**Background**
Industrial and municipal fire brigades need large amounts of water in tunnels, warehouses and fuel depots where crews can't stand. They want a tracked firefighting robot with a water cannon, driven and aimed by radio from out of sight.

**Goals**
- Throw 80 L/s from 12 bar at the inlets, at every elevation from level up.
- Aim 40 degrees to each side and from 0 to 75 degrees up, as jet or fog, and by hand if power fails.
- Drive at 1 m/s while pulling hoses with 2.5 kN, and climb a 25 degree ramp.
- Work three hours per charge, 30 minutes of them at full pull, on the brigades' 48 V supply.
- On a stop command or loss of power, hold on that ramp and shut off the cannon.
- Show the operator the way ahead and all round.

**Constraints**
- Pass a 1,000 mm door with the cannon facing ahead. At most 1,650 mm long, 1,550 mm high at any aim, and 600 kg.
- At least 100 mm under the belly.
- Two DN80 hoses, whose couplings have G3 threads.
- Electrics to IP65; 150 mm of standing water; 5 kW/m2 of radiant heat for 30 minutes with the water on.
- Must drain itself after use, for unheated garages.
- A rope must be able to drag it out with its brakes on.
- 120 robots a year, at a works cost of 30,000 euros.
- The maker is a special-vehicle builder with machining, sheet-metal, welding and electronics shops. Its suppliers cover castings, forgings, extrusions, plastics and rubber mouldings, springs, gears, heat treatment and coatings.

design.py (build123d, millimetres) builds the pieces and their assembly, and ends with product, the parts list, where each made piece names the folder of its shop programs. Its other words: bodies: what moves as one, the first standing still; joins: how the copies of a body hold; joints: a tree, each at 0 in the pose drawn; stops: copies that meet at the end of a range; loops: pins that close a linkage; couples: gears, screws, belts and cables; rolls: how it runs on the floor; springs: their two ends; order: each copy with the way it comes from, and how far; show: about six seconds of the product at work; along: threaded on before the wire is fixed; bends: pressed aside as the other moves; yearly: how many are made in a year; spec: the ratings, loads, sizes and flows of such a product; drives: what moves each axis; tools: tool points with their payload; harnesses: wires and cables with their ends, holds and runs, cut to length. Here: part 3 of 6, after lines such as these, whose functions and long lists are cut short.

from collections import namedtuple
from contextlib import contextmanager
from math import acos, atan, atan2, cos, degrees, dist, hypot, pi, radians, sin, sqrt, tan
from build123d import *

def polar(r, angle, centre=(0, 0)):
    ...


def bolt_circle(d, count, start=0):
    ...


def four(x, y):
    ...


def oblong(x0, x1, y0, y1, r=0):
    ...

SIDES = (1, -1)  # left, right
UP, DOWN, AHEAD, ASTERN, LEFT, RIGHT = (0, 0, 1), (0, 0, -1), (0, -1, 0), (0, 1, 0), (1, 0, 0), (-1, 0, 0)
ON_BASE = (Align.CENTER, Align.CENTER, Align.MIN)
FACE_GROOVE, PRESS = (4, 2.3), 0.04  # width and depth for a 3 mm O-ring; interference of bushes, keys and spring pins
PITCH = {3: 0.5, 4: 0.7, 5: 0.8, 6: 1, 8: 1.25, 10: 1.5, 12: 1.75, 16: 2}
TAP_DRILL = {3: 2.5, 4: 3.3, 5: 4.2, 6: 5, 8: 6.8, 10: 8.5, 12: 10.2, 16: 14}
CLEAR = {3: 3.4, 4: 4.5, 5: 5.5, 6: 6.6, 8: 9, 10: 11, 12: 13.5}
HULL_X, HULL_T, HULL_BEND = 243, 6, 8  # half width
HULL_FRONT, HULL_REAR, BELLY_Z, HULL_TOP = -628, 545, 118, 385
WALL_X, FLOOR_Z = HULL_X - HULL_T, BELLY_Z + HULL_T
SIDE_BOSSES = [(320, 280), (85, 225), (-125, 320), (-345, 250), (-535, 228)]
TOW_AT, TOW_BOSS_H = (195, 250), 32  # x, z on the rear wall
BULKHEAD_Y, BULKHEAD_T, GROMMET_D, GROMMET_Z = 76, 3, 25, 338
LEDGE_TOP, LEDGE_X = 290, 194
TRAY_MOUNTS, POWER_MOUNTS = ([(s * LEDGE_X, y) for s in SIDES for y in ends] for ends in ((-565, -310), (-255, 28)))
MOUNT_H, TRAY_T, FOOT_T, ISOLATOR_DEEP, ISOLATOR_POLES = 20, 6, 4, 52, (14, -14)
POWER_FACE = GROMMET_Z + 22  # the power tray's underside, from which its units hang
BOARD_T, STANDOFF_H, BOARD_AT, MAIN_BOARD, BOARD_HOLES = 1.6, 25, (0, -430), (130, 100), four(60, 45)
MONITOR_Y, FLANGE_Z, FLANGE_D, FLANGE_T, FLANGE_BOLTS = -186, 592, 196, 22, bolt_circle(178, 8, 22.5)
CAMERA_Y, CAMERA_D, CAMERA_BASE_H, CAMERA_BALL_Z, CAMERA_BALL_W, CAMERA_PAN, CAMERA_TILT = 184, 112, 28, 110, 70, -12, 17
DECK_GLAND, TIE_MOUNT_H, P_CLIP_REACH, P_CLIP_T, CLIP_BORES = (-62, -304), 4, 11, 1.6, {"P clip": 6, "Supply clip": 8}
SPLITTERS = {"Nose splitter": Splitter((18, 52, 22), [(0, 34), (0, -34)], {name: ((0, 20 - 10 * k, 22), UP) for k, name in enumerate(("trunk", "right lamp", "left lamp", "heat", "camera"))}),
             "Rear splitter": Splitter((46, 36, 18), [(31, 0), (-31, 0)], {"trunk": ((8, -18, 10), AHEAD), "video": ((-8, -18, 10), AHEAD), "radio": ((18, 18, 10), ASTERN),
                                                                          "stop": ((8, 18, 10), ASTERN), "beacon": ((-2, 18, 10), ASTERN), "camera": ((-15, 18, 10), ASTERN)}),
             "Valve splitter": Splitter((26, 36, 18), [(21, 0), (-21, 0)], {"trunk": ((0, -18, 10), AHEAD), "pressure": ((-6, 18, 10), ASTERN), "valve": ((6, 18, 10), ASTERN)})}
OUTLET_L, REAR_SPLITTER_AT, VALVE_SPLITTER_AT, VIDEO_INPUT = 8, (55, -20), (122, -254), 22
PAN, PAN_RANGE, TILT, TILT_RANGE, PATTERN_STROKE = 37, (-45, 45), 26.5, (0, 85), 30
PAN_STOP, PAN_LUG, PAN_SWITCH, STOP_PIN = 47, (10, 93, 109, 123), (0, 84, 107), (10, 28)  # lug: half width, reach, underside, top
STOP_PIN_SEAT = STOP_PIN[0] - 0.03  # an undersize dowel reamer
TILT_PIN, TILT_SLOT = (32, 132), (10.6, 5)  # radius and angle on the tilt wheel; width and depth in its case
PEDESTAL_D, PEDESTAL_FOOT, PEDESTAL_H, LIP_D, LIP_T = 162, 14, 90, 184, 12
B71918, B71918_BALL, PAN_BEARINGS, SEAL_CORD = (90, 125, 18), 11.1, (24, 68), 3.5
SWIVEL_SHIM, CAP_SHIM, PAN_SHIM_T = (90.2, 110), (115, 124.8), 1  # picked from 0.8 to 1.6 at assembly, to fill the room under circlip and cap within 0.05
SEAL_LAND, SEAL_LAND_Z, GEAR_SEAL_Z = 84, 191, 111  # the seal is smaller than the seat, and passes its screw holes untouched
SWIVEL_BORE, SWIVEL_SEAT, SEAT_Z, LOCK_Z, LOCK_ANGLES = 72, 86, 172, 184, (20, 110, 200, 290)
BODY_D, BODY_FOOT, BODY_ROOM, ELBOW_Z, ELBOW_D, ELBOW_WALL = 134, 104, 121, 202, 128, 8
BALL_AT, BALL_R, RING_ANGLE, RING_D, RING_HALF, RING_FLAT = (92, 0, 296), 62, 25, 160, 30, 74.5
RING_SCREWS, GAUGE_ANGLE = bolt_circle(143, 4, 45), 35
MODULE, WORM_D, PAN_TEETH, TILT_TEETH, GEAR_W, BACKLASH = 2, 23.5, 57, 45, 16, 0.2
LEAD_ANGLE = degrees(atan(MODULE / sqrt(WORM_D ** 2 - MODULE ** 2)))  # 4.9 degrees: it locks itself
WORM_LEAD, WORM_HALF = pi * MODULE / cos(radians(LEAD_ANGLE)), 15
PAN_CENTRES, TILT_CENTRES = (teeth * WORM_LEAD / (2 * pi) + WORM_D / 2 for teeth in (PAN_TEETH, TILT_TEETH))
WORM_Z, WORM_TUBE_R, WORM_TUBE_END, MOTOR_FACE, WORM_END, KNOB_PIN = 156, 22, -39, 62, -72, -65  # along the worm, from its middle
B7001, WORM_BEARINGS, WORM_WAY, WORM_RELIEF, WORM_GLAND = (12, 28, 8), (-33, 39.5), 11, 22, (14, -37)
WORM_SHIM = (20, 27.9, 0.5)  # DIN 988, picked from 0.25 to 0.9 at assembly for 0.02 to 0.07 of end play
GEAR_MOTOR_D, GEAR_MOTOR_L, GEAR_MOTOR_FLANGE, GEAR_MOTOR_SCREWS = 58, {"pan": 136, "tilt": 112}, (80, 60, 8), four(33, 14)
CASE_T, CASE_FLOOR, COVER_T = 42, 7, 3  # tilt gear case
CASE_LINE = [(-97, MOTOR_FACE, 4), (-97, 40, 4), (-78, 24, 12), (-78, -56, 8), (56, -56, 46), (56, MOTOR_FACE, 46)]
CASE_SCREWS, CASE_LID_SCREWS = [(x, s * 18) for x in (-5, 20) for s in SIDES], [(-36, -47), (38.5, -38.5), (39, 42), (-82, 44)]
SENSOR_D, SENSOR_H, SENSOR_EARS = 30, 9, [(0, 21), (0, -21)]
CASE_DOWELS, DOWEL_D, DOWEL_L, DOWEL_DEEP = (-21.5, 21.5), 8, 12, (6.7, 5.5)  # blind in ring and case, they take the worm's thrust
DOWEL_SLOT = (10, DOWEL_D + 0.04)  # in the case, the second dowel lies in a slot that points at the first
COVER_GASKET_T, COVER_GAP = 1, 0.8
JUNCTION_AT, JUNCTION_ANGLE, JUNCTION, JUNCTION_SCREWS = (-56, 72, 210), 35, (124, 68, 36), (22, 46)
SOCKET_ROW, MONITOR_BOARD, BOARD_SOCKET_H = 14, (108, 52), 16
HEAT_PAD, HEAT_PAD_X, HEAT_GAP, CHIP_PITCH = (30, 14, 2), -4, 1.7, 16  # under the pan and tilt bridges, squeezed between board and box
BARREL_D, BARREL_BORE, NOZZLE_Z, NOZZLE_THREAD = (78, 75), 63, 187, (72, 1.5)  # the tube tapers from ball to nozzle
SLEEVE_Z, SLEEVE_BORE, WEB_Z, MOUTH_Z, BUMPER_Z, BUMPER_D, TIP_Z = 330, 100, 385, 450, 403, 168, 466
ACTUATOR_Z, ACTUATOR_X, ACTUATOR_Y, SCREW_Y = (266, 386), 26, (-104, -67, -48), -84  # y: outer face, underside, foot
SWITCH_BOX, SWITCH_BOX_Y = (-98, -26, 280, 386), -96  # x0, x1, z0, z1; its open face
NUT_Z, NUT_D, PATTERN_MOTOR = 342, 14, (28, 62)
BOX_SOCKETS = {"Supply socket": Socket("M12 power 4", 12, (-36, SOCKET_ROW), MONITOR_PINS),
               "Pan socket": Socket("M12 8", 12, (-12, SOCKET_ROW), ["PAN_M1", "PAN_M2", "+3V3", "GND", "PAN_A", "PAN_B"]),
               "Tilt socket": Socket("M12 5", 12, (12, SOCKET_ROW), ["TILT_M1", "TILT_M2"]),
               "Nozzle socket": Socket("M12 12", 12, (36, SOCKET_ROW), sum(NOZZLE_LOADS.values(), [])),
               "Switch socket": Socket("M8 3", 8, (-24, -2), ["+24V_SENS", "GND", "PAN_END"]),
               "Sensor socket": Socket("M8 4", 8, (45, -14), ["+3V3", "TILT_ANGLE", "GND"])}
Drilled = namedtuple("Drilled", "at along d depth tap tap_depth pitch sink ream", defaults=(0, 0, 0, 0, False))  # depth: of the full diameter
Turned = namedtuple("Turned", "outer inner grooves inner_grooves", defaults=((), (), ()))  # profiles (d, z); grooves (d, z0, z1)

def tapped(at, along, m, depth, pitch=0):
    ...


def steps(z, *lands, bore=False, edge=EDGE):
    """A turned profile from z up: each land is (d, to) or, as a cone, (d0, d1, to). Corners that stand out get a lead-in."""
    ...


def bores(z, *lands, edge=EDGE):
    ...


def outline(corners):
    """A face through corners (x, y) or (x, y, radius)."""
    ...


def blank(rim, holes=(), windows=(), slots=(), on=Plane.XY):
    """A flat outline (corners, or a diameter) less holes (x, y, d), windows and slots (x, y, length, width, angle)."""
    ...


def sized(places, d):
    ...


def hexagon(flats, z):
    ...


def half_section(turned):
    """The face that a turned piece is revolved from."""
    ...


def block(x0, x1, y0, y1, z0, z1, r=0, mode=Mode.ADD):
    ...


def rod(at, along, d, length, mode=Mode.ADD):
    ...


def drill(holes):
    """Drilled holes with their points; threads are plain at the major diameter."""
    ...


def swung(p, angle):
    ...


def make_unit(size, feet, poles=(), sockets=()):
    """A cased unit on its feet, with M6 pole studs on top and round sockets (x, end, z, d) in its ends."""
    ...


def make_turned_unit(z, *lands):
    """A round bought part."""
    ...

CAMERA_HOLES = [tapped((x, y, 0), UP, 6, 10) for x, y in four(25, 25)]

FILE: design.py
def make_beacon():
    with BuildPart() as beacon:
        revolve(half_section(Turned(steps(-12, (16, 0), (48, 4), (37, 34), edge=0))), Axis.Z)
        fillet(beacon.edges().sort_by(Axis.Z)[-1], 16)
    return beacon.part


def make_stop_contacts():
    with BuildPart() as contacts:
        block(-15, 15, -19, 19, -47, -20, 2)
    return contacts.part


def make_tie_mount():
    """The cable lies along y on its bridge."""
    with BuildPart() as mount:
        block(-5, 5, -10, 10, 0, 1.2, 2)
        block(-3, 3, -5, 5, 0, TIE_MOUNT_H)
        block(-5, 5, -2.5, 2.5, 1.2, 2.8, mode=Mode.SUBTRACT)
    return mount.part


def clip_eye(piece):
    return (P_CLIP_REACH, 0, CLIP_BORES[piece] / 2 + 1.5)


def make_p_clip(piece):
    eye = clip_eye(piece)
    with BuildPart() as clip:
        extrude(blank(oblong(-6, P_CLIP_REACH, -6, 6, 2), [(0, 0, CLEAR[4])]), P_CLIP_T)
        extrude(blank(2 * eye[2], on=Plane(eye, z_dir=ASTERN)), 6, both=True)
        extrude(blank(CLIP_BORES[piece], on=Plane(eye, z_dir=ASTERN)), 6, both=True, mode=Mode.SUBTRACT)
    return clip.part


def make_splitter(piece):
    """The cores of one round trunk cable are spliced to those of its branches, screen to screen, and potted."""
    size, feet, outlets = SPLITTERS[piece]
    case = make_unit(size, feet)
    with BuildPart() as splitter:
        add(case)
        for root, way in outlets.values():
            rod(Vector(root) - Vector(way) * 3, way, 9, OUTLET_L + 3)
    return splitter.part


def make_camera_base():
    with BuildPart() as base:
        revolve(half_section(Turned(steps(-12, (22, 0), (CAMERA_D, CAMERA_BASE_H), (60, CAMERA_BASE_H + 14), edge=1.5), grooves=[(CAMERA_D - 3, 16, 18)])), Axis.Z)
        drill(CAMERA_HOLES)
    return base.part


BALL_R_CAMERA = CAMERA_D / 2 - 2
CAMERA_WINDOWS = [((0, -1, 0), 40), *(((x, -0.7, 0.66), 10) for x in (-0.33, 0, 0.33))]  # the lens and three infrared lamps
CAMERA_FACE_SCREWS = [(-0.45, -0.68, -0.58), (0, -0.82, -0.57), (0.45, -0.68, -0.58)]


def make_camera_yoke():
    with BuildPart() as yoke:
        rod((0, 0, CAMERA_BASE_H + 1), UP, CAMERA_D, CAMERA_BALL_Z + 50 - CAMERA_BASE_H - 1)
        fillet(yoke.edges().sort_by(Axis.Z)[-1], 42)
        extrude(blank(CAMERA_D + 2, [(0, 0, CAMERA_D - 2)], on=Plane.XY.offset(CAMERA_BALL_Z + 3)), 1, mode=Mode.SUBTRACT)
        extrude(blank(oblong(-CAMERA_BALL_W / 2 - 1, CAMERA_BALL_W / 2 + 1, 64, 200, 20), on=Plane.XZ), CAMERA_D, both=True, mode=Mode.SUBTRACT)
        with BuildPart(mode=Mode.SUBTRACT), Locations((0, 0, CAMERA_BALL_Z)):
            Sphere(BALL_R_CAMERA + 1, rotation=(0, 90, 0))
            Box(CAMERA_BALL_W + 2, CAMERA_D, CAMERA_D, mode=Mode.INTERSECT)
        rod((-44.1, 0, CAMERA_BALL_Z), LEFT, 20.1, 88.2, Mode.SUBTRACT)
        rod((0, 0, CAMERA_BASE_H), UP, 60.1, 14.05, Mode.SUBTRACT)
    return yoke.part


def window_seat(way, d):
    return Vector(way).normalized() * (sqrt(BALL_R_CAMERA ** 2 - d * d / 4) - 2)


def make_camera_ball():
    with BuildPart() as ball:
        Sphere(BALL_R_CAMERA, rotation=(0, 90, 0))
        Box(CAMERA_BALL_W, CAMERA_D, CAMERA_D, mode=Mode.INTERSECT)
        rod((-44, 0, 0), LEFT, 20, 88)
        for way, d in CAMERA_WINDOWS:
            rod(window_seat(way, d), way, d, 10, Mode.SUBTRACT)
        for way in CAMERA_FACE_SCREWS:
            rod(window_seat(way, 6), way, 6, 10, Mode.SUBTRACT)
            rod(window_seat(way, 6), way, 4.5, 1.5)
    return ball.part


# ---------------------------------------------------------------- monitor

def aimed(angle):
    return Plane(BALL_AT, x_dir=(sin(radians(angle)), 0, -cos(radians(angle))), z_dir=(cos(radians(angle)), 0, sin(radians(angle))))


def carried(plane, holes):
    return [h._replace(at=tuple(plane.from_local_coords(h.at)), along=tuple(plane.from_local_coords(h.along) - plane.origin)) for h in holes]


RING = aimed(RING_ANGLE)
CASE = Plane(Vector(BALL_AT) + (0, RING_FLAT, 0), x_dir=RING.z_dir, z_dir=ASTERN)
PAN_WORM, TILT_WORM = Plane((0, -PAN_CENTRES, WORM_Z), x_dir=UP, z_dir=LEFT), Plane((-TILT_CENTRES, 0, CASE_T / 2), x_dir=RIGHT, z_dir=ASTERN)
JUNCTION_SEAT = Plane(JUNCTION_AT, x_dir=(cos(radians(JUNCTION_ANGLE)), 0, sin(radians(JUNCTION_ANGLE))), z_dir=ASTERN)
SPACERS_FOOT, BEARINGS_TOP = (z + B71918[2] for z in PAN_BEARINGS)
SHIMS_TOP, WHEEL_FOOT = BEARINGS_TOP + PAN_SHIM_T, WORM_Z - GEAR_W / 2
DRAFT = tan(radians(2))


PEDESTAL = Turned(steps(0, (FLANGE_D, PEDESTAL_FOOT), (PEDESTAL_D, PEDESTAL_H), edge=1.5), bores(0, (116, FACE_GROOVE[1]), (90, 15), (90, 94, 18), (116, PAN_BEARINGS[0]), (B71918[1], PEDESTAL_H)))
PEDESTAL_HOLES = [Drilled((x, y, 0), UP, CLEAR[8], PEDESTAL_FOOT + 1) for x, y in FLANGE_BOLTS]
LIP_HOLES = [tapped((x, y, PEDESTAL_H), DOWN, 6, 15) for x, y in bolt_circle(148, 6, 50)]
WEEP_HOLE = Drilled((0, PEDESTAL_D / 2, 21), AHEAD, 4, 25)  # it drains the room between seal and bearings
CLIP_ANGLE = 140
CLIP_HOLE = tapped((*polar(PEDESTAL_D / 2, CLIP_ANGLE), 56), (*polar(-1, CLIP_ANGLE), 0), 4, 10)


def make_pedestal():
    with BuildPart() as pedestal:
        revolve(half_section(PEDESTAL), Axis.Z)
        drill([*PEDESTAL_HOLES, *LIP_HOLES, CLIP_HOLE, WEEP_HOLE])
    return pedestal.part


PEDESTAL_CAP = Turned(steps(SHIMS_TOP, (B71918[1] - 0.05, PEDESTAL_H), (LIP_D, PEDESTAL_H + LIP_T - 3), (LIP_D, LIP_D - 8, PEDESTAL_H + LIP_T),
                            (BODY_ROOM - 0.4, GEAR_SEAL_Z + 6), (111, WHEEL_FOOT)),
                      bores(SHIMS_TOP, (CAP_SHIM[0], SHIMS_TOP + 6), (91, WHEEL_FOOT)), [(BODY_ROOM - 1.7 * SEAL_CORD, GEAR_SEAL_Z - 2.4, GEAR_SEAL_Z + 2.4)])
PAN_WHEEL_HOLES = [tapped((x, y, WHEEL_FOOT), DOWN, 4, 13) for x, y in bolt_circle(99.5, 6)]
PAN_PIN_Y = 80  # where the body's lug meets the pins
PAN_PIN_X = PAN_LUG[0] + DRAFT * (PAN_LUG[1] - PAN_PIN_Y) + STOP_PIN[0] / 2 + 0.02
PAN_PIN_HOLES = [Drilled((*swung((-s * PAN_PIN_X, PAN_PIN_Y), s * PAN_STOP - 90), PEDESTAL_H + LIP_T), DOWN, STOP_PIN_SEAT, LIP_T + 3) for s in SIDES]
LIMIT_HOLES = [tapped((*polar(PAN_SWITCH[1], s * (PAN_RANGE[1] + 2)), PEDESTAL_H + LIP_T), DOWN, 4, LIP_T + 2) for s in SIDES]  # the switch sees a screw's head from 2 degrees off
PEDESTAL_CAP_HOLES = PAN_WHEEL_HOLES + LIMIT_HOLES + [Drilled((*h.at[:2], PEDESTAL_H + LIP_T), DOWN, CLEAR[6], LIP_T + 1) for h in LIP_HOLES]


def make_pedestal_cap():
    with BuildPart() as cap:
        revolve(half_section(PEDESTAL_CAP), Axis.Z)
        drill(PEDESTAL_CAP_HOLES + PAN_PIN_HOLES)
    return cap.part


PAN_SPACER = Turned(steps(SPACERS_FOOT, (B71918[1] - 0.2, PAN_BEARINGS[1])), bores(SPACERS_FOOT, (114, PAN_BEARINGS[1])))
# The inner spacer is ground to suit its bearings and their outer spacer, for 0.03 to 0.06 of end play once they are pressed on
PAN_INNER_SPACER = Turned(steps(SPACERS_FOOT, (98, PAN_BEARINGS[1])), bores(SPACERS_FOOT, (B71918[0] + 0.2, PAN_BEARINGS[1])))


def make_pan_spacer():
    with BuildPart() as spacer:
        revolve(half_section(PAN_SPACER), Axis.Z)
    return spacer.part


def make_pan_inner_spacer():
    with BuildPart() as spacer:
        revolve(half_section(PAN_INNER_SPACER), Axis.Z)
    return spacer.part


CIRCLIP_T, CIRCLIP_GROOVE = 3, (86.5, 3.15)  # DIN 471; the clip bears on the groove's upper flank
SWIVEL_SEALS = [(90, 9), (SEAL_LAND, 197)]  # the bore that each seals in, and its height
SWIVEL_TUBE = Turned(steps(2, (89.6, 19), (97, PAN_BEARINGS[0]), (90.02, SHIMS_TOP + 8), (89.5, SEAT_Z), (SWIVEL_SEAT - 0.05, SEAL_LAND_Z - 0.5), (SEAL_LAND - 0.1, 203)), bores(2, (82, SWIVEL_BORE, 18), (SWIVEL_BORE, 203)),
                     [*((d - 1.6 * SEAL_CORD, z - 2.4, z + 2.4) for d, z in SWIVEL_SEALS), (CIRCLIP_GROOVE[0], SHIMS_TOP + CIRCLIP_T - CIRCLIP_GROOVE[1], SHIMS_TOP + CIRCLIP_T)])
LOCK_DIMPLES = [Drilled((*polar(SWIVEL_SEAT / 2, a), LOCK_Z), (*polar(-1, a), 0), 8.1, 2.5) for a in LOCK_ANGLES]


def make_swivel_tube():
    with BuildPart() as tube:
        revolve(half_section(SWIVEL_TUBE), Axis.Z)
        drill(LOCK_DIMPLES)
    return tube.part


def make_circlip():
    """DIN 471, 90 x 3."""
    with BuildPart() as clip:
        extrude(blank(100, [(0, 0, CIRCLIP_GROOVE[0])]), CIRCLIP_T)
        block(40, 55, -3, 3, 0, CIRCLIP_T, mode=Mode.SUBTRACT)
    return clip.part


def wheel_tip_d(teeth):
    return teeth * WORM_LEAD / pi + 2 * MODULE

def helical_teeth(teeth):
    """Involute teeth, 20 degrees, leaning at the worm's lead angle; a tooth stands on +x at z = 0."""
    pitch_r = teeth * WORM_LEAD / (2 * pi)
    base_r = pitch_r * cos(radians(20))
    involute = lambda r: degrees(tan(acos(base_r / r)) - acos(base_r / r))
    half = lambda r: degrees((WORM_LEAD / 2 - BACKLASH) / (2 * pitch_r)) + involute(pitch_r) - involute(r)
    radii = (pitch_r - 1.25 * MODULE, pitch_r, pitch_r + MODULE)
    flanks = [[polar(r, 360 * k / teeth + s * half(r)) for r in radii[::-s]] for k in range(teeth) for s in (-1, 1)]
    with BuildSketch() as section:
        with BuildLine():
            for this, following in zip(flanks, flanks[1:] + flanks[:1]):
                ThreePointArc(*this)
                Line(this[-1], following[0])
        make_face()
    return Solid.extrude_linear_with_rotation(section.face(), (0, 0, 0), (0, 0, GEAR_W), wheel_twist(teeth))


def wheel_lead(teeth):
    return teeth * WORM_LEAD / tan(radians(LEAD_ANGLE))


def wheel_twist(teeth):
    return 360 * GEAR_W / wheel_lead(teeth)


PAN_WHEEL_BORE, PAN_WHEEL_SCREWS = 91, [Drilled((*h.at[:2], GEAR_W), DOWN, CLEAR[4], GEAR_W + 1) for h in PAN_WHEEL_HOLES]
TRUNNION_D, TRUNNION_ROOT, TRUNNION_HEX, HEX_PLAY, TRUNNION_PIN = 20, 36, 17, 0.1, 46
TILT_PIN_HOLE = Drilled((*polar(*TILT_PIN), GEAR_W), DOWN, STOP_PIN_SEAT, GEAR_W + 3)


def make_pan_wheel():
    with BuildPart() as wheel:
        add(helical_teeth(PAN_TEETH))
        Hole(PAN_WHEEL_BORE / 2)
        drill(PAN_WHEEL_SCREWS)
    return wheel.part


def make_tilt_wheel():
    with BuildPart() as wheel:
        add(helical_teeth(TILT_TEETH))
        drill([TILT_PIN_HOLE])
        extrude(hexagon(TRUNNION_HEX, 0), GEAR_W, mode=Mode.SUBTRACT)
    return wheel.part


WORM_SEAT = B7001[0] + 0.01  # k6; the outer rings, whose load stands still, slide into an H7 bore
WORM = Turned(steps(WORM_END, (9.97, WORM_BEARINGS[0]), (WORM_SEAT, WORM_BEARINGS[0] + B7001[2]), (16, -WORM_HALF), (WORM_D + 2 * MODULE, WORM_HALF), (16, WORM_BEARINGS[1]), (WORM_SEAT, WORM_BEARINGS[1] + B7001[2]), (11.8, 58), edge=0.3))
WORM_ROOT, WORM_SLOT = WORM_D - 2.5 * MODULE, (4, 51)  # the slot takes the motor's tongue: width, floor
WORM_HOLE = Drilled((5, 0, KNOB_PIN), RIGHT, 3, 11)
WORM_GAP = WORM_LEAD / 2 - 2.5 * MODULE * tan(radians(20))  # at the root


def make_worm():
    top = WORM_D / 2 + MODULE + 0.5
    wide = WORM_GAP / 2 + (top - WORM_ROOT / 2) * tan(radians(20))
    gap = Plane.XZ * outline([(WORM_ROOT / 2, -WORM_GAP / 2), (top, -wide), (top, wide), (WORM_ROOT / 2, WORM_GAP / 2)])
    turn = Solid.sweep(gap.face(), Edge.make_helix(WORM_LEAD, WORM_LEAD, WORM_D / 2), is_frenet=True)
    with BuildPart() as worm:
        revolve(half_section(WORM), Axis.Z)
        for k in range(-4, 3):
            add(Pos(0, 0, (k + 0.25) * WORM_LEAD) * Rot(0, 0, 90) * turn, mode=Mode.SUBTRACT)
        block(-WORM_SLOT[0] / 2, WORM_SLOT[0] / 2, -8, 8, WORM_SLOT[1], 60, mode=Mode.SUBTRACT)
        drill([WORM_HOLE])
    return worm.part


PAN_KNOB = Turned(steps(-94, (30, -81), (30, 18, -75), (18, WORM_TUBE_END - 4), edge=2), [(0, -94), (0, WORM_END), (10, WORM_END), *bores(WORM_END, (10, WORM_TUBE_END - 4))[2:]])
HANDWHEEL = Turned(steps(-138, (66, -126), (52, 28, -114), (28, -104), (28, 18, -100), (18, -58), edge=2), [(0, -138), (0, WORM_END), (10, WORM_END), *bores(WORM_END, (10, -58))[2:]])
KNOB_HOLE, HANDWHEEL_GRIPS = Drilled((9, 0, KNOB_PIN), RIGHT, 3, 19), sized(bolt_circle(76, 6), 20)


def make_pan_knob():
    with BuildPart() as knob:
        revolve(half_section(PAN_KNOB), Axis.Z)
        drill([KNOB_HOLE])
    return knob.part


def make_handwheel():
    with BuildPart() as wheel:
        revolve(half_section(HANDWHEEL), Axis.Z)
        for x, y, d in HANDWHEEL_GRIPS:
            rod((x, y, HANDWHEEL.outer[0][1]), UP, d, 13, Mode.SUBTRACT)
        drill([KNOB_HOLE])
    return wheel.part


ELBOW_TURN = 90 - RING_ANGLE
ELBOW_R = (BALL_AT[2] - BALL_AT[0] * tan(radians(RING_ANGLE)) - ELBOW_Z) / tan(radians(ELBOW_TURN / 2))
ELBOW_END = ELBOW_R * tan(radians(ELBOW_TURN / 2)) - BALL_AT[0] / cos(radians(RING_ANGLE))  # along the ring's axis
SPIGOT, MOUTH_D, MOUTH_DEEP, STOCK, LEAD_IN = (126, 3.7), 115, 38, 3, 1 / tan(radians(30))
GAUGE = Plane((ELBOW_R, 0, ELBOW_Z), x_dir=ASTERN, z_dir=(-cos(radians(GAUGE_ANGLE)), 0, sin(radians(GAUGE_ANGLE)))).offset(ELBOW_R + ELBOW_D / 2 + 4)
GEAR_MOTOR_HOLES = [tapped((x, y, MOTOR_FACE), DOWN, 5, 13) for x, y in GEAR_MOTOR_SCREWS]
ELBOW_HOLES = [tapped((x, y, -RING_HALF), DOWN, 6, 17) for x, y in RING_SCREWS]
PAD_HOLES = [tapped((x, 0, 0), DOWN, 5, 12) for x in JUNCTION_SCREWS]
BODY_SIDE_HOLES = [*(tapped((*polar(BODY_D / 2 + 4, a), LOCK_Z), (*polar(-1, a), 0), 8, 31) for a in LOCK_ANGLES), *carried(GAUGE, [tapped((0, 0, 0), DOWN, 10, 15, 1)])]
GREASE_HOLE, PAN_SWITCH_HOLE = tapped((*polar(BODY_D / 2, 135), 132), (*polar(-1, 135), 0), 6, 9), tapped(PAN_SWITCH, UP, 8, 19, 1)
FLANGE_RIM_HOLES = carried(RING, [tapped((*polar(RING_D / 2 - 2, a), -35), (*polar(-1, a), 0), 4, 11.5) for a in (258, 282)])
BODY_CLIP_HOLE = tapped((BODY_D / 2, 0, 180), RIGHT, 4, 10)
BODY_SIDE_HOLES += [GREASE_HOLE, PAN_SWITCH_HOLE, BODY_CLIP_HOLE, *FLANGE_RIM_HOLES]
PAD_EDGE = -35.5  # the motor's pad is faced up to here


def elbow_bend(d):
    revolve(blank(d, on=Plane.XY.offset(ELBOW_Z)), Axis((ELBOW_R, 0, ELBOW_Z), ASTERN), ELBOW_TURN)


def along_ring(profile, mode=Mode.ADD):
    revolve(RING * half_section(profile), Axis(RING.origin, RING.z_dir), mode=mode)


def drafted_lug(x0, x1, high, reach, r):
    """A lug on the worm's side of the body, drafted from the parting."""
    lean = DRAFT * reach
    with BuildPart() as lug:
        extrude(blank([(0, WORM_Z - high / 2 - lean), (0, WORM_Z + high / 2 + lean), (-reach, WORM_Z + high / 2, r), (-reach, WORM_Z - high / 2, r)], on=Plane.YZ), 100, both=True)
        extrude(outline([(x0 - lean, -4), (x1 + lean, -4), (x1, -reach - 1), (x0, -reach - 1)]), 300, mode=Mode.INTERSECT)
    return lug.part


def stop_lug_section(y):
    """The lug that carries the pan's limit switch and meets its stop pins."""
    half, reach, low, high = PAN_LUG
    lean = DRAFT * (reach - y)
    return blank(oblong(-half - lean, half + lean, low - lean, high + lean, 2), on=Plane.XZ.offset(-y))


def body_outside():
    """The monitor's body as cast, parted at y = 0, with its machining stock."""
    foot, pad = BODY_FOOT - STOCK, JUNCTION_SEAT.from_local_coords((sum(JUNCTION_SCREWS) / 2, 0, STOCK))
    r, neck, tube = BODY_D / 2, ELBOW_D / 2, drafted_lug(WORM_TUBE_END, 56, 2 * WORM_TUBE_R, PAN_CENTRES + WORM_TUBE_R, WORM_TUBE_R - 1)
    motor_pad = drafted_lug(MOTOR_FACE - 9, MOTOR_FACE + 1.5, GEAR_MOTOR_FLANGE[0], PAN_CENTRES + 27, 10)
    with BuildPart() as body:
        revolve(blank([(0, foot - 3), (50, foot - 3), (r + 1.5, foot), (r + 1.5, foot + 8, 5), (r, foot + 11, 4), (r, 189, 4), (r + 5, 196, 5), (neck, ELBOW_Z), (0, ELBOW_Z)], on=Plane.XZ), Axis.Z)
        elbow_bend(ELBOW_D)
        revolve(RING * blank([(0, ELBOW_END), (neck, ELBOW_END), (neck, -44, 5), (RING_D / 2 - 2, -42, 3), (RING_D / 2 - 2, -24), (50, -20), (0, -20)], on=Plane.XZ), Axis(RING.origin, RING.z_dir))
        add(tube)
        fillet(body.edges(Select.NEW), 3)
        with Locations(Plane(pad, z_dir=AHEAD)):
            Cone(22, 22 + DRAFT * 60, 60, align=ON_BASE)
        fillet(body.edges(Select.NEW), 3)
        with Locations(GAUGE.offset(-16)):
            Sphere(16)
        fillet(body.edges(Select.NEW), 3)
        add(motor_pad)
        loft([stop_lug_section(y) for y in (r - 5, PAN_LUG[1])])
    return body.part


def body_core(prints=0):
    """The gear room and the waterway as cast."""
    bore, room = ELBOW_D - 2 * ELBOW_WALL, BODY_ROOM - 2 * STOCK
    with BuildPart() as core:
        revolve(half_section(Turned([(0, 90 - prints), (room, 96 - prints), (room, SEAT_Z - 6), (SWIVEL_SEAT - 2 * STOCK, SEAT_Z - STOCK), (SWIVEL_SEAT - 2 * STOCK, ELBOW_Z)])), Axis.Z)
        elbow_bend(bore)
        along_ring(Turned([(bore, ELBOW_END), (bore - 2, -44), (bore - 2, prints - 18), (0, prints - 12)]))
    return core.part


def worm_seat(plane, far_end):
    """The bore for a worm and its bearings."""
    revolve(plane * half_section(Turned(steps(far_end, (WORM_WAY, WORM_GLAND[1]), (WORM_GLAND[0], WORM_BEARINGS[0] - 1), (WORM_RELIEF, WORM_BEARINGS[0]),
                                              (B7001[1], MOTOR_FACE + 1), edge=0))), Axis(plane.origin, plane.z_dir), mode=Mode.SUBTRACT)
    drill(carried(plane, GEAR_MOTOR_HOLES))


def make_monitor_body():
    outside, core = body_outside(), body_core()
    with BuildPart() as body:
        add(outside)
        add(core, mode=Mode.SUBTRACT)
        revolve(half_section(Turned(steps(80, (160, BODY_FOOT), (BODY_ROOM + 2, BODY_ROOM, BODY_FOOT + LEAD_IN), (BODY_ROOM, SEAT_Z), (SWIVEL_SEAT, SEAL_LAND_Z),
                                          (SWIVEL_SEAT, SEAL_LAND, SEAL_LAND_Z + LEAD_IN), (SEAL_LAND, ELBOW_Z + 1), edge=0))), Axis.Z, mode=Mode.SUBTRACT)
        along_ring(Turned(steps(-RING_HALF, (RING_D + 10, 0), edge=0), [(SPIGOT[0] - 0.1, -RING_HALF), (SPIGOT[0] - 0.1, SPIGOT[1] - RING_HALF), (0, SPIGOT[1] - RING_HALF), (0, 0)]), Mode.SUBTRACT)
        along_ring(Turned(steps(-MOUTH_DEEP, (MOUTH_D, 0), edge=0)), Mode.SUBTRACT)
        block(MOTOR_FACE, 80, -110, PAD_EDGE, BODY_FOOT, ELBOW_Z + 4, mode=Mode.SUBTRACT)
        extrude(blank(oblong(0, 70, -30, 30), on=JUNCTION_SEAT), 10, mode=Mode.SUBTRACT)
        block(20, 110, RING_FLAT - 0.5, 90, 245, 325, mode=Mode.SUBTRACT)  # room for the tilt gear case
        worm_seat(PAN_WORM, WORM_TUBE_END - 6)
        drill(BODY_SIDE_HOLES + carried(RING, ELBOW_HOLES) + carried(JUNCTION_SEAT, PAD_HOLES))
    return body.part


BALL_SEAL = (126.8, -18, -13.2)  # groove for a 4 mm O-ring
SOCKET_RING = Turned(steps(-RING_HALF, (RING_D, 10), (RING_D + 6, RING_HALF), edge=1.5), bores(-RING_HALF, (SPIGOT[0], -24), (119.2, BALL_SEAL[1]),
                     (121.8, BALL_SEAL[2]), (121.8, 123.4, -9), (2 * BALL_R + 1, RING_HALF), edge=0), inner_grooves=[BALL_SEAL])
CASE_HOLES = [tapped((y, RING_FLAT, x), AHEAD, 5, 10) for x, y in CASE_SCREWS]
NOTCH_ANGLE, NOTCH_W, TRUNNION_BUSH, RING_COUNTERBORE = TILT_RANGE[1] - RING_ANGLE, BARREL_D[0] + 2, (TRUNNION_D, 24, 12), (11, 10)
NOTCH_LINE = [(-NOTCH_W / 2, -NOTCH_W / 2, NOTCH_W / 2 - 0.5), (30, -NOTCH_W / 2), (30, NOTCH_W / 2), (-NOTCH_W / 2, NOTCH_W / 2, NOTCH_W / 2 - 0.5)]
NOTCH_FLOOR = 40


def make_socket_ring():
    with BuildPart() as ring:
        revolve(half_section(SOCKET_RING), Axis.Z)
        for s in SIDES:
            rod((0, s * RING_FLAT, 0), (0, s, 0), 140, 20, Mode.SUBTRACT)
        rod((0, -RING_FLAT, 0), ASTERN, TRUNNION_BUSH[1], 2 * RING_FLAT, Mode.SUBTRACT)
        extrude(blank(NOTCH_LINE, on=Plane.XY.rotated((0, -NOTCH_ANGLE, 0)).offset(NOTCH_FLOOR)), 70, mode=Mode.SUBTRACT)  # lets the barrel rise
        for x, y in RING_SCREWS:
            rod((x, y, RING_HALF), DOWN, CLEAR[6], 2 * RING_HALF, Mode.SUBTRACT)
            rod((x, y, RING_HALF), DOWN, *RING_COUNTERBORE, Mode.SUBTRACT)
        for z in CASE_DOWELS:
            rod((0, RING_FLAT, z), AHEAD, DOWEL_D, DOWEL_DEEP[0], Mode.SUBTRACT)
        drill(CASE_HOLES)
    return ring.part


BARREL_END, BALL_NECK, BALL_BACK, BORE_OVERRUN = NOZZLE_Z + 24, sqrt(BALL_R ** 2 - BARREL_D[0] ** 2 / 4), -61, 6
BARREL_TUBE = steps(BALL_NECK, (*BARREL_D, NOZZLE_Z), (NOZZLE_THREAD[0], BARREL_END))
BARREL_RELIEF, INLET_ANGLE = (69.8, NOZZLE_Z, NOZZLE_Z + 4), sum(TILT_RANGE) / 2 - RING_ANGLE  # the inlet faces the elbow at mid range
PIN_FLOOR, PIN_L = -16, 32
PIN_FLAT_Y, PIN_FLAT_Z = 41, 36  # each pin's hole starts on a milled flat, which never reaches the ball's seal
PIN_FLAT = oblong(PIN_FLAT_Z, PIN_FLAT_Z + 15, -7.5, 7.5, 3.5)
BALL_PIN_HOLES = [Drilled((0, s * TRUNNION_PIN, PIN_FLAT_Z), DOWN, 6, PIN_FLAT_Z + 1 - PIN_FLOOR) for s in SIDES]


def make_barrel():
    with BuildPart() as barrel:
        Sphere(BALL_R)
        revolve(half_section(Turned([(BARREL_D[0], 0), *BARREL_TUBE], grooves=[BARREL_RELIEF])), Axis.Z)
        rod((0, 0, -BORE_OVERRUN), UP, BARREL_BORE + 1, BARREL_END + BORE_OVERRUN, Mode.SUBTRACT)
        extrude(blank(BARREL_BORE, on=Plane.XY.rotated((0, INLET_ANGLE, 0)).offset(BORE_OVERRUN)), -2 * BALL_R, mode=Mode.SUBTRACT)
        for s in SIDES:
            rod((0, s * TRUNNION_ROOT, 0), (0, s, 0), TRUNNION_D, BALL_R, Mode.SUBTRACT)
            extrude(blank(PIN_FLAT, on=Plane((0, s * PIN_FLAT_Y, 0), x_dir=UP, z_dir=(0, s, 0))), BALL_R, mode=Mode.SUBTRACT)
        drill(BALL_PIN_HOLES)
    return barrel.part


TILT_WHEEL_Y = RING_FLAT + (CASE_T - GEAR_W) / 2
IDLE_TRUNNION = Turned(steps(TRUNNION_ROOT, (TRUNNION_D - 0.04, RING_FLAT + 0.2), (28, RING_FLAT + 5)))
DRIVE_TRUNNION = Turned(steps(TRUNNION_ROOT, (TRUNNION_D - 0.04, TILT_WHEEL_Y + GEAR_W - 0.5)))
TRUNNION_HOLE, TRUNNION_END_HOLE = Drilled((TRUNNION_D / 2, 0, TRUNNION_PIN), RIGHT, 6, TRUNNION_D + 1), tapped((0, 0, TILT_WHEEL_Y + GEAR_W - 0.5), DOWN, 8, 21)


def make_trunnion_pin():
    """ISO 8735: a screw in its tapped end draws it, when the ball's seal is renewed."""
    with BuildPart() as pin:
        revolve(half_section(Turned(steps(0, (6.012, PIN_L)))), Axis.Z)
        rod((0, 0, PIN_L), DOWN, 4, 8, Mode.SUBTRACT)
    return pin.part


def make_idle_trunnion():
    with BuildPart() as trunnion:
        revolve(half_section(IDLE_TRUNNION), Axis.Z)
        drill([TRUNNION_HOLE])
    return trunnion.part


def make_drive_trunnion():
    with BuildPart() as trunnion:
        revolve(half_section(DRIVE_TRUNNION), Axis.Z)
        with BuildSketch(Plane.XY.offset(TILT_WHEEL_Y)):
            Circle(TRUNNION_D)
            RegularPolygon((TRUNNION_HEX - HEX_PLAY) / 2, 6, major_radius=False, mode=Mode.SUBTRACT)
        extrude(amount=GEAR_W, mode=Mode.SUBTRACT)
        drill([TRUNNION_HOLE, TRUNNION_END_HOLE])
    return trunnion.part


SLOT_PLAY = degrees((TILT_SLOT[0] - STOP_PIN[0] - 0.04) / 2 / TILT_PIN[0])
SLOT_ENDS = [TILT_PIN[1] + RING_ANGLE - tilt - s * SLOT_PLAY for tilt, s in zip(TILT_RANGE, SIDES)]  # the wheel's pin meets them, before the ball's inlet reaches its seal
SENSOR_HOLES = [tapped((*p, COVER_T), DOWN, 3, COVER_T + 2) for p in SENSOR_EARS]
CASE_ROOM, CASE_LID_HOLES = 97, [tapped((x, y, CASE_T), DOWN, 4, 8.5) for x, y in CASE_LID_SCREWS]


def stop_slot():
    with BuildSketch(Plane.XY.offset(CASE_FLOOR)) as slot:
        with BuildLine(mode=Mode.PRIVATE):
            way = CenterArc((0, 0), TILT_PIN[0], SLOT_ENDS[1], SLOT_ENDS[0] - SLOT_ENDS[1])
        SlotArc(way, TILT_SLOT[0])
    return slot.sketch


def make_tilt_gear_case():
    with BuildPart() as case:
        extrude(blank(CASE_LINE, [(0, 0, TRUNNION_D + 1), *sized(CASE_SCREWS, CLEAR[5])]), CASE_T)
        rod((CASE_DOWELS[0], 0, 0), UP, DOWEL_D, DOWEL_DEEP[1], Mode.SUBTRACT)
        with BuildSketch(), Locations((CASE_DOWELS[1], 0)):
            SlotOverall(*DOWEL_SLOT)
        extrude(amount=DOWEL_DEEP[1], mode=Mode.SUBTRACT)
        rod((0, 0, CASE_FLOOR), UP, CASE_ROOM, CASE_T, Mode.SUBTRACT)
        extrude(stop_slot(), TILT_SLOT[1], dir=DOWN, mode=Mode.SUBTRACT)
        worm_seat(TILT_WORM, -60)
        drill(CASE_LID_HOLES)
    return case.part


def make_gear_case_lid():
    with BuildPart() as lid:
        extrude(blank(CASE_LINE, sized(CASE_LID_SCREWS, CLEAR[4])), COVER_T)
        drill(SENSOR_HOLES)
    return lid.part


def make_tilt_sensor():
    """It reads the magnet on the trunnion through the aluminium lid."""
    with BuildPart() as sensor:
        rod((0, 0, 0), UP, SENSOR_D, SENSOR_H)
        extrude(blank([(*p, 5) for p in four(6, SENSOR_EARS[0][1] + 5)], sized(SENSOR_EARS, CLEAR[3])), FOOT_T)
    return sensor.part


BOX_WALL = 6
JUNCTION_LINE, JUNCTION_CORNERS = [(*p, 6) for p in four(JUNCTION[0] / 2, JUNCTION[1] / 2)], four(JUNCTION[0] / 2 - BOX_WALL, JUNCTION[1] / 2 - BOX_WALL)
JUNCTION_ROOM, JUNCTION_HOLES = [(*p, 12) for p in JUNCTION_CORNERS], [tapped((*p, JUNCTION[2]), DOWN, 4, 8.5) for p in JUNCTION_CORNERS]
JUNCTION_LID = JUNCTION[2] + COVER_GAP
PLINTH_LINE, PLINTH_TOP = [(HEAT_PAD_X + x, y, 2) for x, y in four(HEAT_PAD[0] / 2, HEAT_PAD[1] / 2)], JUNCTION_LID - BOARD_SOCKET_H - BOARD_T - HEAT_GAP


def make_junction_box():
    """The plinth on its floor leads the heat of the motor bridges to the water-cooled elbow."""
    with BuildPart() as box:
        extrude(blank(JUNCTION_LINE, [(x, 0, CLEAR[5]) for x in JUNCTION_SCREWS]), JUNCTION[2])
        extrude(blank(JUNCTION_ROOM, on=Plane.XY.offset(BOX_WALL)), JUNCTION[2], mode=Mode.SUBTRACT)
        extrude(outline(PLINTH_LINE), PLINTH_TOP)
        drill(JUNCTION_HOLES)
    return box.part


def make_thermal_pad():
    with BuildPart() as pad:
        extrude(outline(PLINTH_LINE), HEAT_PAD[2])
    return pad.part


def make_junction_gasket():
    with BuildPart() as gasket:
        extrude(blank(JUNCTION_LINE, sized(JUNCTION_CORNERS, CLEAR[4]), [JUNCTION_ROOM]), COVER_GASKET_T)
    return gasket.part


def make_junction_lid():
    with BuildPart() as lid:
        extrude(blank(JUNCTION_LINE, sized(JUNCTION_CORNERS, CLEAR[4]) + [(*socket.at, socket.m + 0.3) for socket in BOX_SOCKETS.values()]), COVER_T)
    return lid.part


def make_monitor_board():
    with BuildPart() as board:
        extrude(outline([(*p, 10) for p in four(MONITOR_BOARD[0] / 2, MONITOR_BOARD[1] / 2)]), BOARD_T)
    return board.part


def make_board_socket(m):
    return make_turned_unit(0, (m + 3, BOARD_SOCKET_H), (m, BOARD_SOCKET_H + 16))


LEAD_AT = (GEAR_MOTOR_D / 2 + 14, 0, MOTOR_FACE + 22)


def make_gear_motor(length):
    long, wide, thick = GEAR_MOTOR_FLANGE
    with BuildPart() as motor:
        rod((0, 0, MOTOR_FACE), UP, GEAR_MOTOR_D, length)
        fillet(motor.edges().sort_by(Axis.Z)[-1], 10)
        extrude(blank([(*p, 10) for p in four(long / 2, wide / 2)], sized(GEAR_MOTOR_SCREWS, CLEAR[5]), on=Plane.XY.offset(MOTOR_FACE)), thick)
        rod((0, 0, MOTOR_FACE), DOWN, B7001[1] - 0.05, MOTOR_FACE - WORM_BEARINGS[1] - B7001[2] - WORM_SHIM[2])
        rod(LEAD_AT, RIGHT, 13, 18)
        rod((0, 0, MOTOR_FACE), DOWN, 22, 20, Mode.SUBTRACT)
        rod((0, 0, MOTOR_FACE), UP, 12.06, 30.1, Mode.SUBTRACT)
    return motor.part


def make_gear_motor_shaft():
    with BuildPart() as shaft:
        rod((0, 0, 58.5), UP, 12, MOTOR_FACE + 30 - 58.5)
        block(0.03 - WORM_SLOT[0] / 2, WORM_SLOT[0] / 2 - 0.03, -5.5, 5.5, WORM_SLOT[1] + 0.5, 59)
    return shaft.part


def make_pressure_gauge():
    with BuildPart() as gauge:
        revolve(half_section(Turned(steps(-9, (10, 6), (34, 24), edge=1))), Axis.Z)
        extrude(hexagon(12, 1), 5)
        rod((0, 0, 24), DOWN, 29, 1.5, Mode.SUBTRACT)
    return gauge.part


GRIP_FLUTES, GRIP_FLUTE_D, GRIP_END = bolt_circle(131, 12, 15), 16, 261
NOZZLE_SEAL_Z, WEB_T, WEB_BORE, ACTUATOR_FLAT = 425, 16, 84, (ACTUATOR_Z[0] - 4, SLEEVE_Z - 1)
NOZZLE_BODY = Turned(steps(NOZZLE_Z, (84, 120, 216), (120, 260), (112, SLEEVE_Z - 2), (SLEEVE_BORE - 0.1, MOUTH_Z), edge=1),
                     [*bores(NOZZLE_Z, (NOZZLE_THREAD[0], BARREL_END + 2), (64, WEB_Z), edge=0), (0, WEB_Z), (0, WEB_Z + WEB_T),
                      *bores(WEB_Z + WEB_T, (WEB_BORE, MOUTH_Z - 2.3), (WEB_BORE, 92, MOUTH_Z), edge=0)],
                     [(SLEEVE_BORE - 1.75 * SEAL_CORD, NOZZLE_SEAL_Z - 2.4, NOZZLE_SEAL_Z + 2.4)], [(NOZZLE_THREAD[0] + 1, BARREL_END - 3, BARREL_END + 2), (74, WEB_Z - 50, WEB_Z - 25), (WEB_BORE, WEB_Z - 25, WEB_Z)])
BAFFLE_HOLE = tapped((0, 0, WEB_Z + WEB_T), DOWN, 10, WEB_T + 3)
ACTUATOR_HOLES = [tapped((x, ACTUATOR_Y[2], z), ASTERN, 5, 11) for x, z in ((19.5, 282), (-19.5, 316))]


def web_windows():
    """Four openings between the vanes that carry the baffle."""
    with BuildSketch(Plane.XY.offset(WEB_Z)) as windows:
        add(blank(WEB_BORE - 1, [(0, 0, 20)]))
        for turn in (0, 90):
            Rectangle(WEB_BORE, 4, rotation=turn, mode=Mode.SUBTRACT)
        fillet(windows.vertices(), 6.5)
    return windows.sketch


def make_nozzle_body():
    with BuildPart() as body:
        revolve(half_section(NOZZLE_BODY), Axis.Z)
        extrude(web_windows(), WEB_T, mode=Mode.SUBTRACT)
        for x, y in GRIP_FLUTES:
            rod((x, y, NOZZLE_Z), UP, GRIP_FLUTE_D, GRIP_END - NOZZLE_Z, Mode.SUBTRACT)
        block(-40, 40, -70, ACTUATOR_Y[2], *ACTUATOR_FLAT, mode=Mode.SUBTRACT)
        drill([BAFFLE_HOLE, *ACTUATOR_HOLES])
    return body.part


BAFFLE_FACE = 462  # its cone throws a sheet of 120 degrees, which the sleeve gathers to a jet
BAFFLE = Turned(steps(WEB_Z, (10, WEB_Z + WEB_T), (17, 425), (17, 44, 446), (44, 84, 457.5), (84, BAFFLE_FACE)), grooves=[(7.7, WEB_Z + WEB_T - 3, WEB_Z + WEB_T)])  # an annulus of 2130 mm2: 80 L/s at the 8 bar that 12 at the inlets leave
BAFFLE_KEY_HOLES = [Drilled((s * 25, 0, BAFFLE_FACE), DOWN, 6, 6) for s in SIDES]


def make_baffle():
    with BuildPart() as baffle:
        revolve(half_section(BAFFLE), Axis.Z)
        drill(BAFFLE_KEY_HOLES)
    return baffle.part


SLEEVE_D, SLEEVE_END, SLEEVE_RIM, NUT_ROOT = 130, 454, 146, -55
PATTERN_SLEEVE = Turned(steps(SLEEVE_Z, (SLEEVE_D, BUMPER_Z), (SLEEVE_RIM, SLEEVE_END), edge=1), bores(SLEEVE_Z, (SLEEVE_BORE, MOUTH_Z), (SLEEVE_BORE, 114, SLEEVE_END), edge=1),
                        [(SLEEVE_RIM - 2, z, z + 8) for z in (414, 434)])  # the stretched bumper sinks into the grooves


def make_pattern_sleeve():
    with BuildPart() as sleeve:
        revolve(half_section(PATTERN_SLEEVE), Axis.Z)
        rod((0, NUT_ROOT, NUT_Z), AHEAD, NUT_D, 20, Mode.SUBTRACT)
    return sleeve.part


FLUTE_END, FOG_TEETH = 444, 24


def make_nozzle_bumper():
    with BuildPart() as bumper:
        revolve(half_section(Turned(steps(BUMPER_Z, (156, BUMPER_D, BUMPER_Z + 10), (BUMPER_D, TIP_Z - 8), (BUMPER_D, BUMPER_D - 8, TIP_Z)), bores(BUMPER_Z, (SLEEVE_RIM - 3, SLEEVE_END), (134, 146, TIP_Z)))), Axis.Z)
        with Locations((0, 0, BUMPER_Z)), PolarLocations(BUMPER_D / 2, 12):
            Box(12, 22, FLUTE_END - BUMPER_Z, align=ON_BASE, mode=Mode.SUBTRACT)
        with Locations((0, 0, TIP_Z)), PolarLocations(76, FOG_TEETH):
            Box(24, 8, 10, mode=Mode.SUBTRACT)
    return bumper.part


DRIVE_NUT, NUT_HOLE = Turned(steps(-NUT_ROOT, (NUT_D + 0.03, 66), (NUT_D - 0.1, 93))), tapped((NUT_D / 2, 0, -SCREW_Y), RIGHT, 8, NUT_D + 3)


def make_drive_nut():
    with BuildPart() as nut:
        revolve(half_section(DRIVE_NUT), Axis.Z)
        drill([NUT_HOLE])
    return nut.part


def side_view(y):
    """A plane across the nozzle's near side: sketches on it are in x and z, and extrude outward."""
    return Plane.XZ.offset(-y)


SWITCH_CORNERS = [(x, z) for x, z, _ in oblong(*(v + k * BOX_WALL for v, k in zip(SWITCH_BOX, (1, -1, 1, -1))))]
ACTUATOR_LINE = [(ACTUATOR_X, ACTUATOR_Z[0], 3), (ACTUATOR_X, ACTUATOR_Z[1], 3), (SWITCH_BOX[0], ACTUATOR_Z[1], 5),
                 (SWITCH_BOX[0], SWITCH_BOX[2], 5), (-ACTUATOR_X, SWITCH_BOX[2], 8.5), (-ACTUATOR_X, ACTUATOR_Z[0], 3)]
ACTUATOR_FOOT, SWITCH_ROOM = oblong(-ACTUATOR_X, ACTUATOR_X, ACTUATOR_Z[0], SLEEVE_Z - 2, 3), [(*p, 12) for p in SWITCH_CORNERS]
SWITCH_LID_HOLES = [tapped((x, SWITCH_BOX_Y, z), ASTERN, 4, 8.5) for x, z in SWITCH_CORNERS]
END_CAP_HOLES = [tapped((s * 19, SCREW_Y + s * 9, ACTUATOR_Z[0]), UP, 3, 6) for s in SIDES]
LEAD_GROOVE = ((-PATTERN_MOTOR[0] / 2, SCREW_Y, ACTUATOR_Z[0]), UP, 8, 40)  # the motor's leads ride in it to their cross hole
BOX_BACK_HOLES = [tapped((x, -86, SWITCH_BOX[2]), UP, 4, 11.5) for x in (-55, -42)]
MOTOR_SEAL, BOX_GLAND = (22, 1.5), tapped((-70, -82, SWITCH_BOX[2]), UP, 12, 10, 1.5)
SWITCH_HOLES = [tapped((ACTUATOR_X, SCREW_Y, z), RIGHT, 8, 64, 1) for z in (NUT_Z, NUT_Z + PATTERN_STROKE - 3)]  # their outer halves drain the slot
LEAD_WAY = Drilled((ACTUATOR_X, SCREW_Y, 302), RIGHT, TAP_DRILL[8], 62, 8, 16)  # the set screw that holds the motor plugs its outer end
SLOT_FLOOR, ACTUATOR_BEVEL, ACTUATOR_COUNTERBORE = -95, 6, (9.5, 10)


def make_actuator_housing():
    outer, under, foot = ACTUATOR_Y
    with BuildPart() as housing:
        extrude(blank(ACTUATOR_LINE, on=side_view(under)), under - outer)
        extrude(blank(ACTUATOR_FOOT, on=side_view(foot)), foot - under)
        block(-110, -ACTUATOR_X, outer, SWITCH_BOX_Y, *ACTUATOR_Z, mode=Mode.SUBTRACT)
        for s in SIDES:
            extrude(outline([(s * (ACTUATOR_X - ACTUATOR_BEVEL), outer), (s * ACTUATOR_X, outer), (s * ACTUATOR_X, outer + ACTUATOR_BEVEL)]), ACTUATOR_Z[1], mode=Mode.SUBTRACT)
        extrude(blank(SWITCH_ROOM, on=side_view(under - 3)), 40, mode=Mode.SUBTRACT)
        with BuildSketch(side_view(under)), Locations((0, NUT_Z + PATTERN_STROKE / 2)):
            SlotCenterToCenter(PATTERN_STROKE, NUT_D + 0.1, rotation=90)
        extrude(amount=under - SLOT_FLOOR, mode=Mode.SUBTRACT)
        rod((0, SCREW_Y, ACTUATOR_Z[0]), UP, *PATTERN_MOTOR, Mode.SUBTRACT)
        for h in ACTUATOR_HOLES:
            rod(h.at, AHEAD, CLEAR[5], 60, Mode.SUBTRACT)
            rod((h.at[0], outer, h.at[2]), ASTERN, *ACTUATOR_COUNTERBORE, Mode.SUBTRACT)
        rod(SCREW_WAY.at, UP, *MOTOR_SEAL, Mode.SUBTRACT)
        rod(*LEAD_GROOVE, Mode.SUBTRACT)
        drill([SCREW_WAY, LEAD_WAY, BOX_GLAND, *SWITCH_HOLES, *SWITCH_LID_HOLES, *END_CAP_HOLES, *BOX_BACK_HOLES])
    return housing.part


SCREW_WAY = Drilled((0, SCREW_Y, ACTUATOR_Z[0] + PATTERN_MOTOR[1]), UP, 10, 60)  # right through, to the knob


SWITCH_LID_LINE = oblong(SWITCH_BOX[0], SWITCH_BOX[1] - 0.5, *SWITCH_BOX[2:], 5)


def make_actuator_gasket():
    with BuildPart() as gasket:
        extrude(blank(SWITCH_LID_LINE, sized(SWITCH_CORNERS, CLEAR[4]), [SWITCH_ROOM]), COVER_GASKET_T)
    return gasket.part


def make_actuator_lid():
    with BuildPart() as lid:
        extrude(blank(SWITCH_LID_LINE, sized(SWITCH_CORNERS, CLEAR[4])), COVER_T)
    return lid.part


def make_actuator_end_cap():
    with BuildPart() as cap:
        extrude(blank(oblong(-25, 25, SCREW_Y - 18, SCREW_Y + 18, 7), [(*h.at[:2], CLEAR[3]) for h in END_CAP_HOLES]), COVER_T)
    return cap.part


def make_pattern_motor():
    with BuildPart() as motor:
        rod((0, 0, 0), DOWN, PATTERN_MOTOR[0] - 0.06, PATTERN_MOTOR[1])
        rod((0, 0, 0), DOWN, 8.06, 15.1, Mode.SUBTRACT)
    return motor.part


# ---------------------------------------------------------------- where each copy sits, in the order of assembly

# Every screw and fitting in a tapped hole gets anaerobic threadlocker, which also seals the holes that run through a wall.
PLACES, BODIES, JOINS, BENCHES = {}, {"hull": []}, [], [[]]
JOINTS, STOPS, LOOPS, COUPLES, SPRINGS, BENDS, DRIVES, HARNESSES = [], [], [], [], [], [], [], []
HOME = Location()


def at(origin, z=UP, x=None):
    return Plane(origin, x_dir=x, z_dir=z).location


def point(place, p=(0, 0, 0)):
    return [round(v, 3) for v in (place * Pos(*p)).position]


def heading(place, way=UP):
    return [round(v, 6) for v in (place * Pos(*way)).position - place.position]


def over(hole, lift=0):
    """The seat of a screw that enters this hole, lift above its mouth."""
    return at(Vector(hole.at) - Vector(hole.along) * lift, -Vector(hole.along))


def copy_of(piece, place, body="hull", **joins):
    PLACES.setdefault(piece, []).append(place)
    name = f"{piece}-{len(PLACES[piece])}"
    BODIES.setdefault(body, []).append(name)
    JOINS.extend([name, other, how] for how, others in joins.items() for other in ([others] if isinstance(others, str) else others))
    return name


def step(copies, way=UP, travel=60, **more):
    BENCHES[-1].append({"put": list(copies), **(more if "path" in more or "in_place" in more else {"from": list(way), "travel": travel, **more})})
    return copies


def fit(piece, place, body="hull", way=None, travel=60, **joins):
    """One copy, put in along its own z unless a way is given."""
    return step([copy_of(piece, place, body, **joins)], way or heading(place), travel)[0]


def fit_all(piece, places, body="hull", way=None, travel=60, **joins):
    return step([copy_of(piece, place, body, **joins) for place in places], way or heading(places[0]), travel)

def fit_bearing(size, place, inner_body, outer_body, way, travel=60, shaft=(), housing=()):
    return step([copy_of(f"Bearing {size} inner", place, inner_body, press=shaft), copy_of(f"Bearing {size} outer", place, outer_body, press=housing)], way, travel)


@contextmanager
def aside(name, way=UP, travel=200, **more):
    """A sub-assembly, built on the bench and put in as one."""
    BENCHES.append([])
    yield
    steps_aside = BENCHES.pop()
    BENCHES[-1].append({"group": name, "steps": steps_aside})
    step(["@" + name], way, travel, **more)


def hinge(name, on, where, axis, limits=None, **more):
    JOINTS.append({"name": name, "type": "hinge", "on": on, "moves": name, "at": list(where), "axis": list(axis), **({"range": list(limits)} if limits else {}), **more})


def placed(piece, shape):
    return [place * shape for place in PLACES[piece]]


def thread(d, pitch, start, end, male=True):
    ends = [[0, 0, p] if isinstance(p, (int, float)) else list(p) for p in (start, end)]
    return {"male": male, "d": d, "pitch": pitch, "from": ends[0], "to": ends[1]}


def threads_of(holes):
    return [thread(h.tap, h.pitch or PITCH[h.tap], h.at, Vector(h.at) + Vector(h.along) * h.tap_depth, False) for h in holes]


def bought(name, finish=None, grams=None, material=None, *threads, **more):
    given = {"bought": name, "finish": finish, "grams": grams, "material": material, "threads": list(threads), **more}
    return {key: value for key, value in given.items() if value}

def on_side(s, yz=(0, 0), x=0, turn=0):
    """A place on that side of the robot, with z pointing outward and x turned up from astern."""
    return at((s * x, *yz), (s, 0, 0), (0, *polar(1, turn)))


def upright(s, x, thickness, yz=(0, 0)):
    """The place of a flat plate that is drawn in y and z, with its inner face at x."""
    return on_side(1, yz, x if s > 0 else -x - thickness)


# Hull: MIG fillet welds, continuous on the outside
belly = fit("Hull belly", HOME)
sill = fit("Belly sill", Pos(0, 0, FLOOR_Z), travel=300, weld=belly)
walls = {s: fit("Hull side", upright(s, WALL_X, HULL_T), way=(s, 0, 0), weld=belly) for s in SIDES}
bulkhead = fit("Bulkhead", at((0, BULKHEAD_Y, 0), AHEAD, LEFT), way=UP, travel=300, weld=[belly, sill, *walls.values()])
for mounts, top in ((TRAY_MOUNTS, LEDGE_TOP), (POWER_MOUNTS, POWER_FACE)):
    for x, y in mounts:
        fit("Tray ledge", at((x, y, top - HULL_T), UP, (x, 0, 0)), travel=150, weld=walls[1 if x > 0 else -1])
for s in SIDES:
    fit_all("Hull boss", [on_side(s, yz, HULL_X) for yz in SIDE_BOSSES], weld=walls[s])
tow_at = [at((s * TOW_AT[0], HULL_REAR, TOW_AT[1]), ASTERN, UP) for s in SIDES]
fit_all("Tow boss", tow_at, weld=belly)
fit("Hull rim", Pos(0, 0, HULL_TOP), weld=[belly, *walls.values()])
fit_all("Tow eye", [place * Pos(0, 0, TOW_BOSS_H) for place in tow_at])  # either one drags the braked robot, 4 kN

# Track drives
NAMED = {1: "left", -1: "right"}
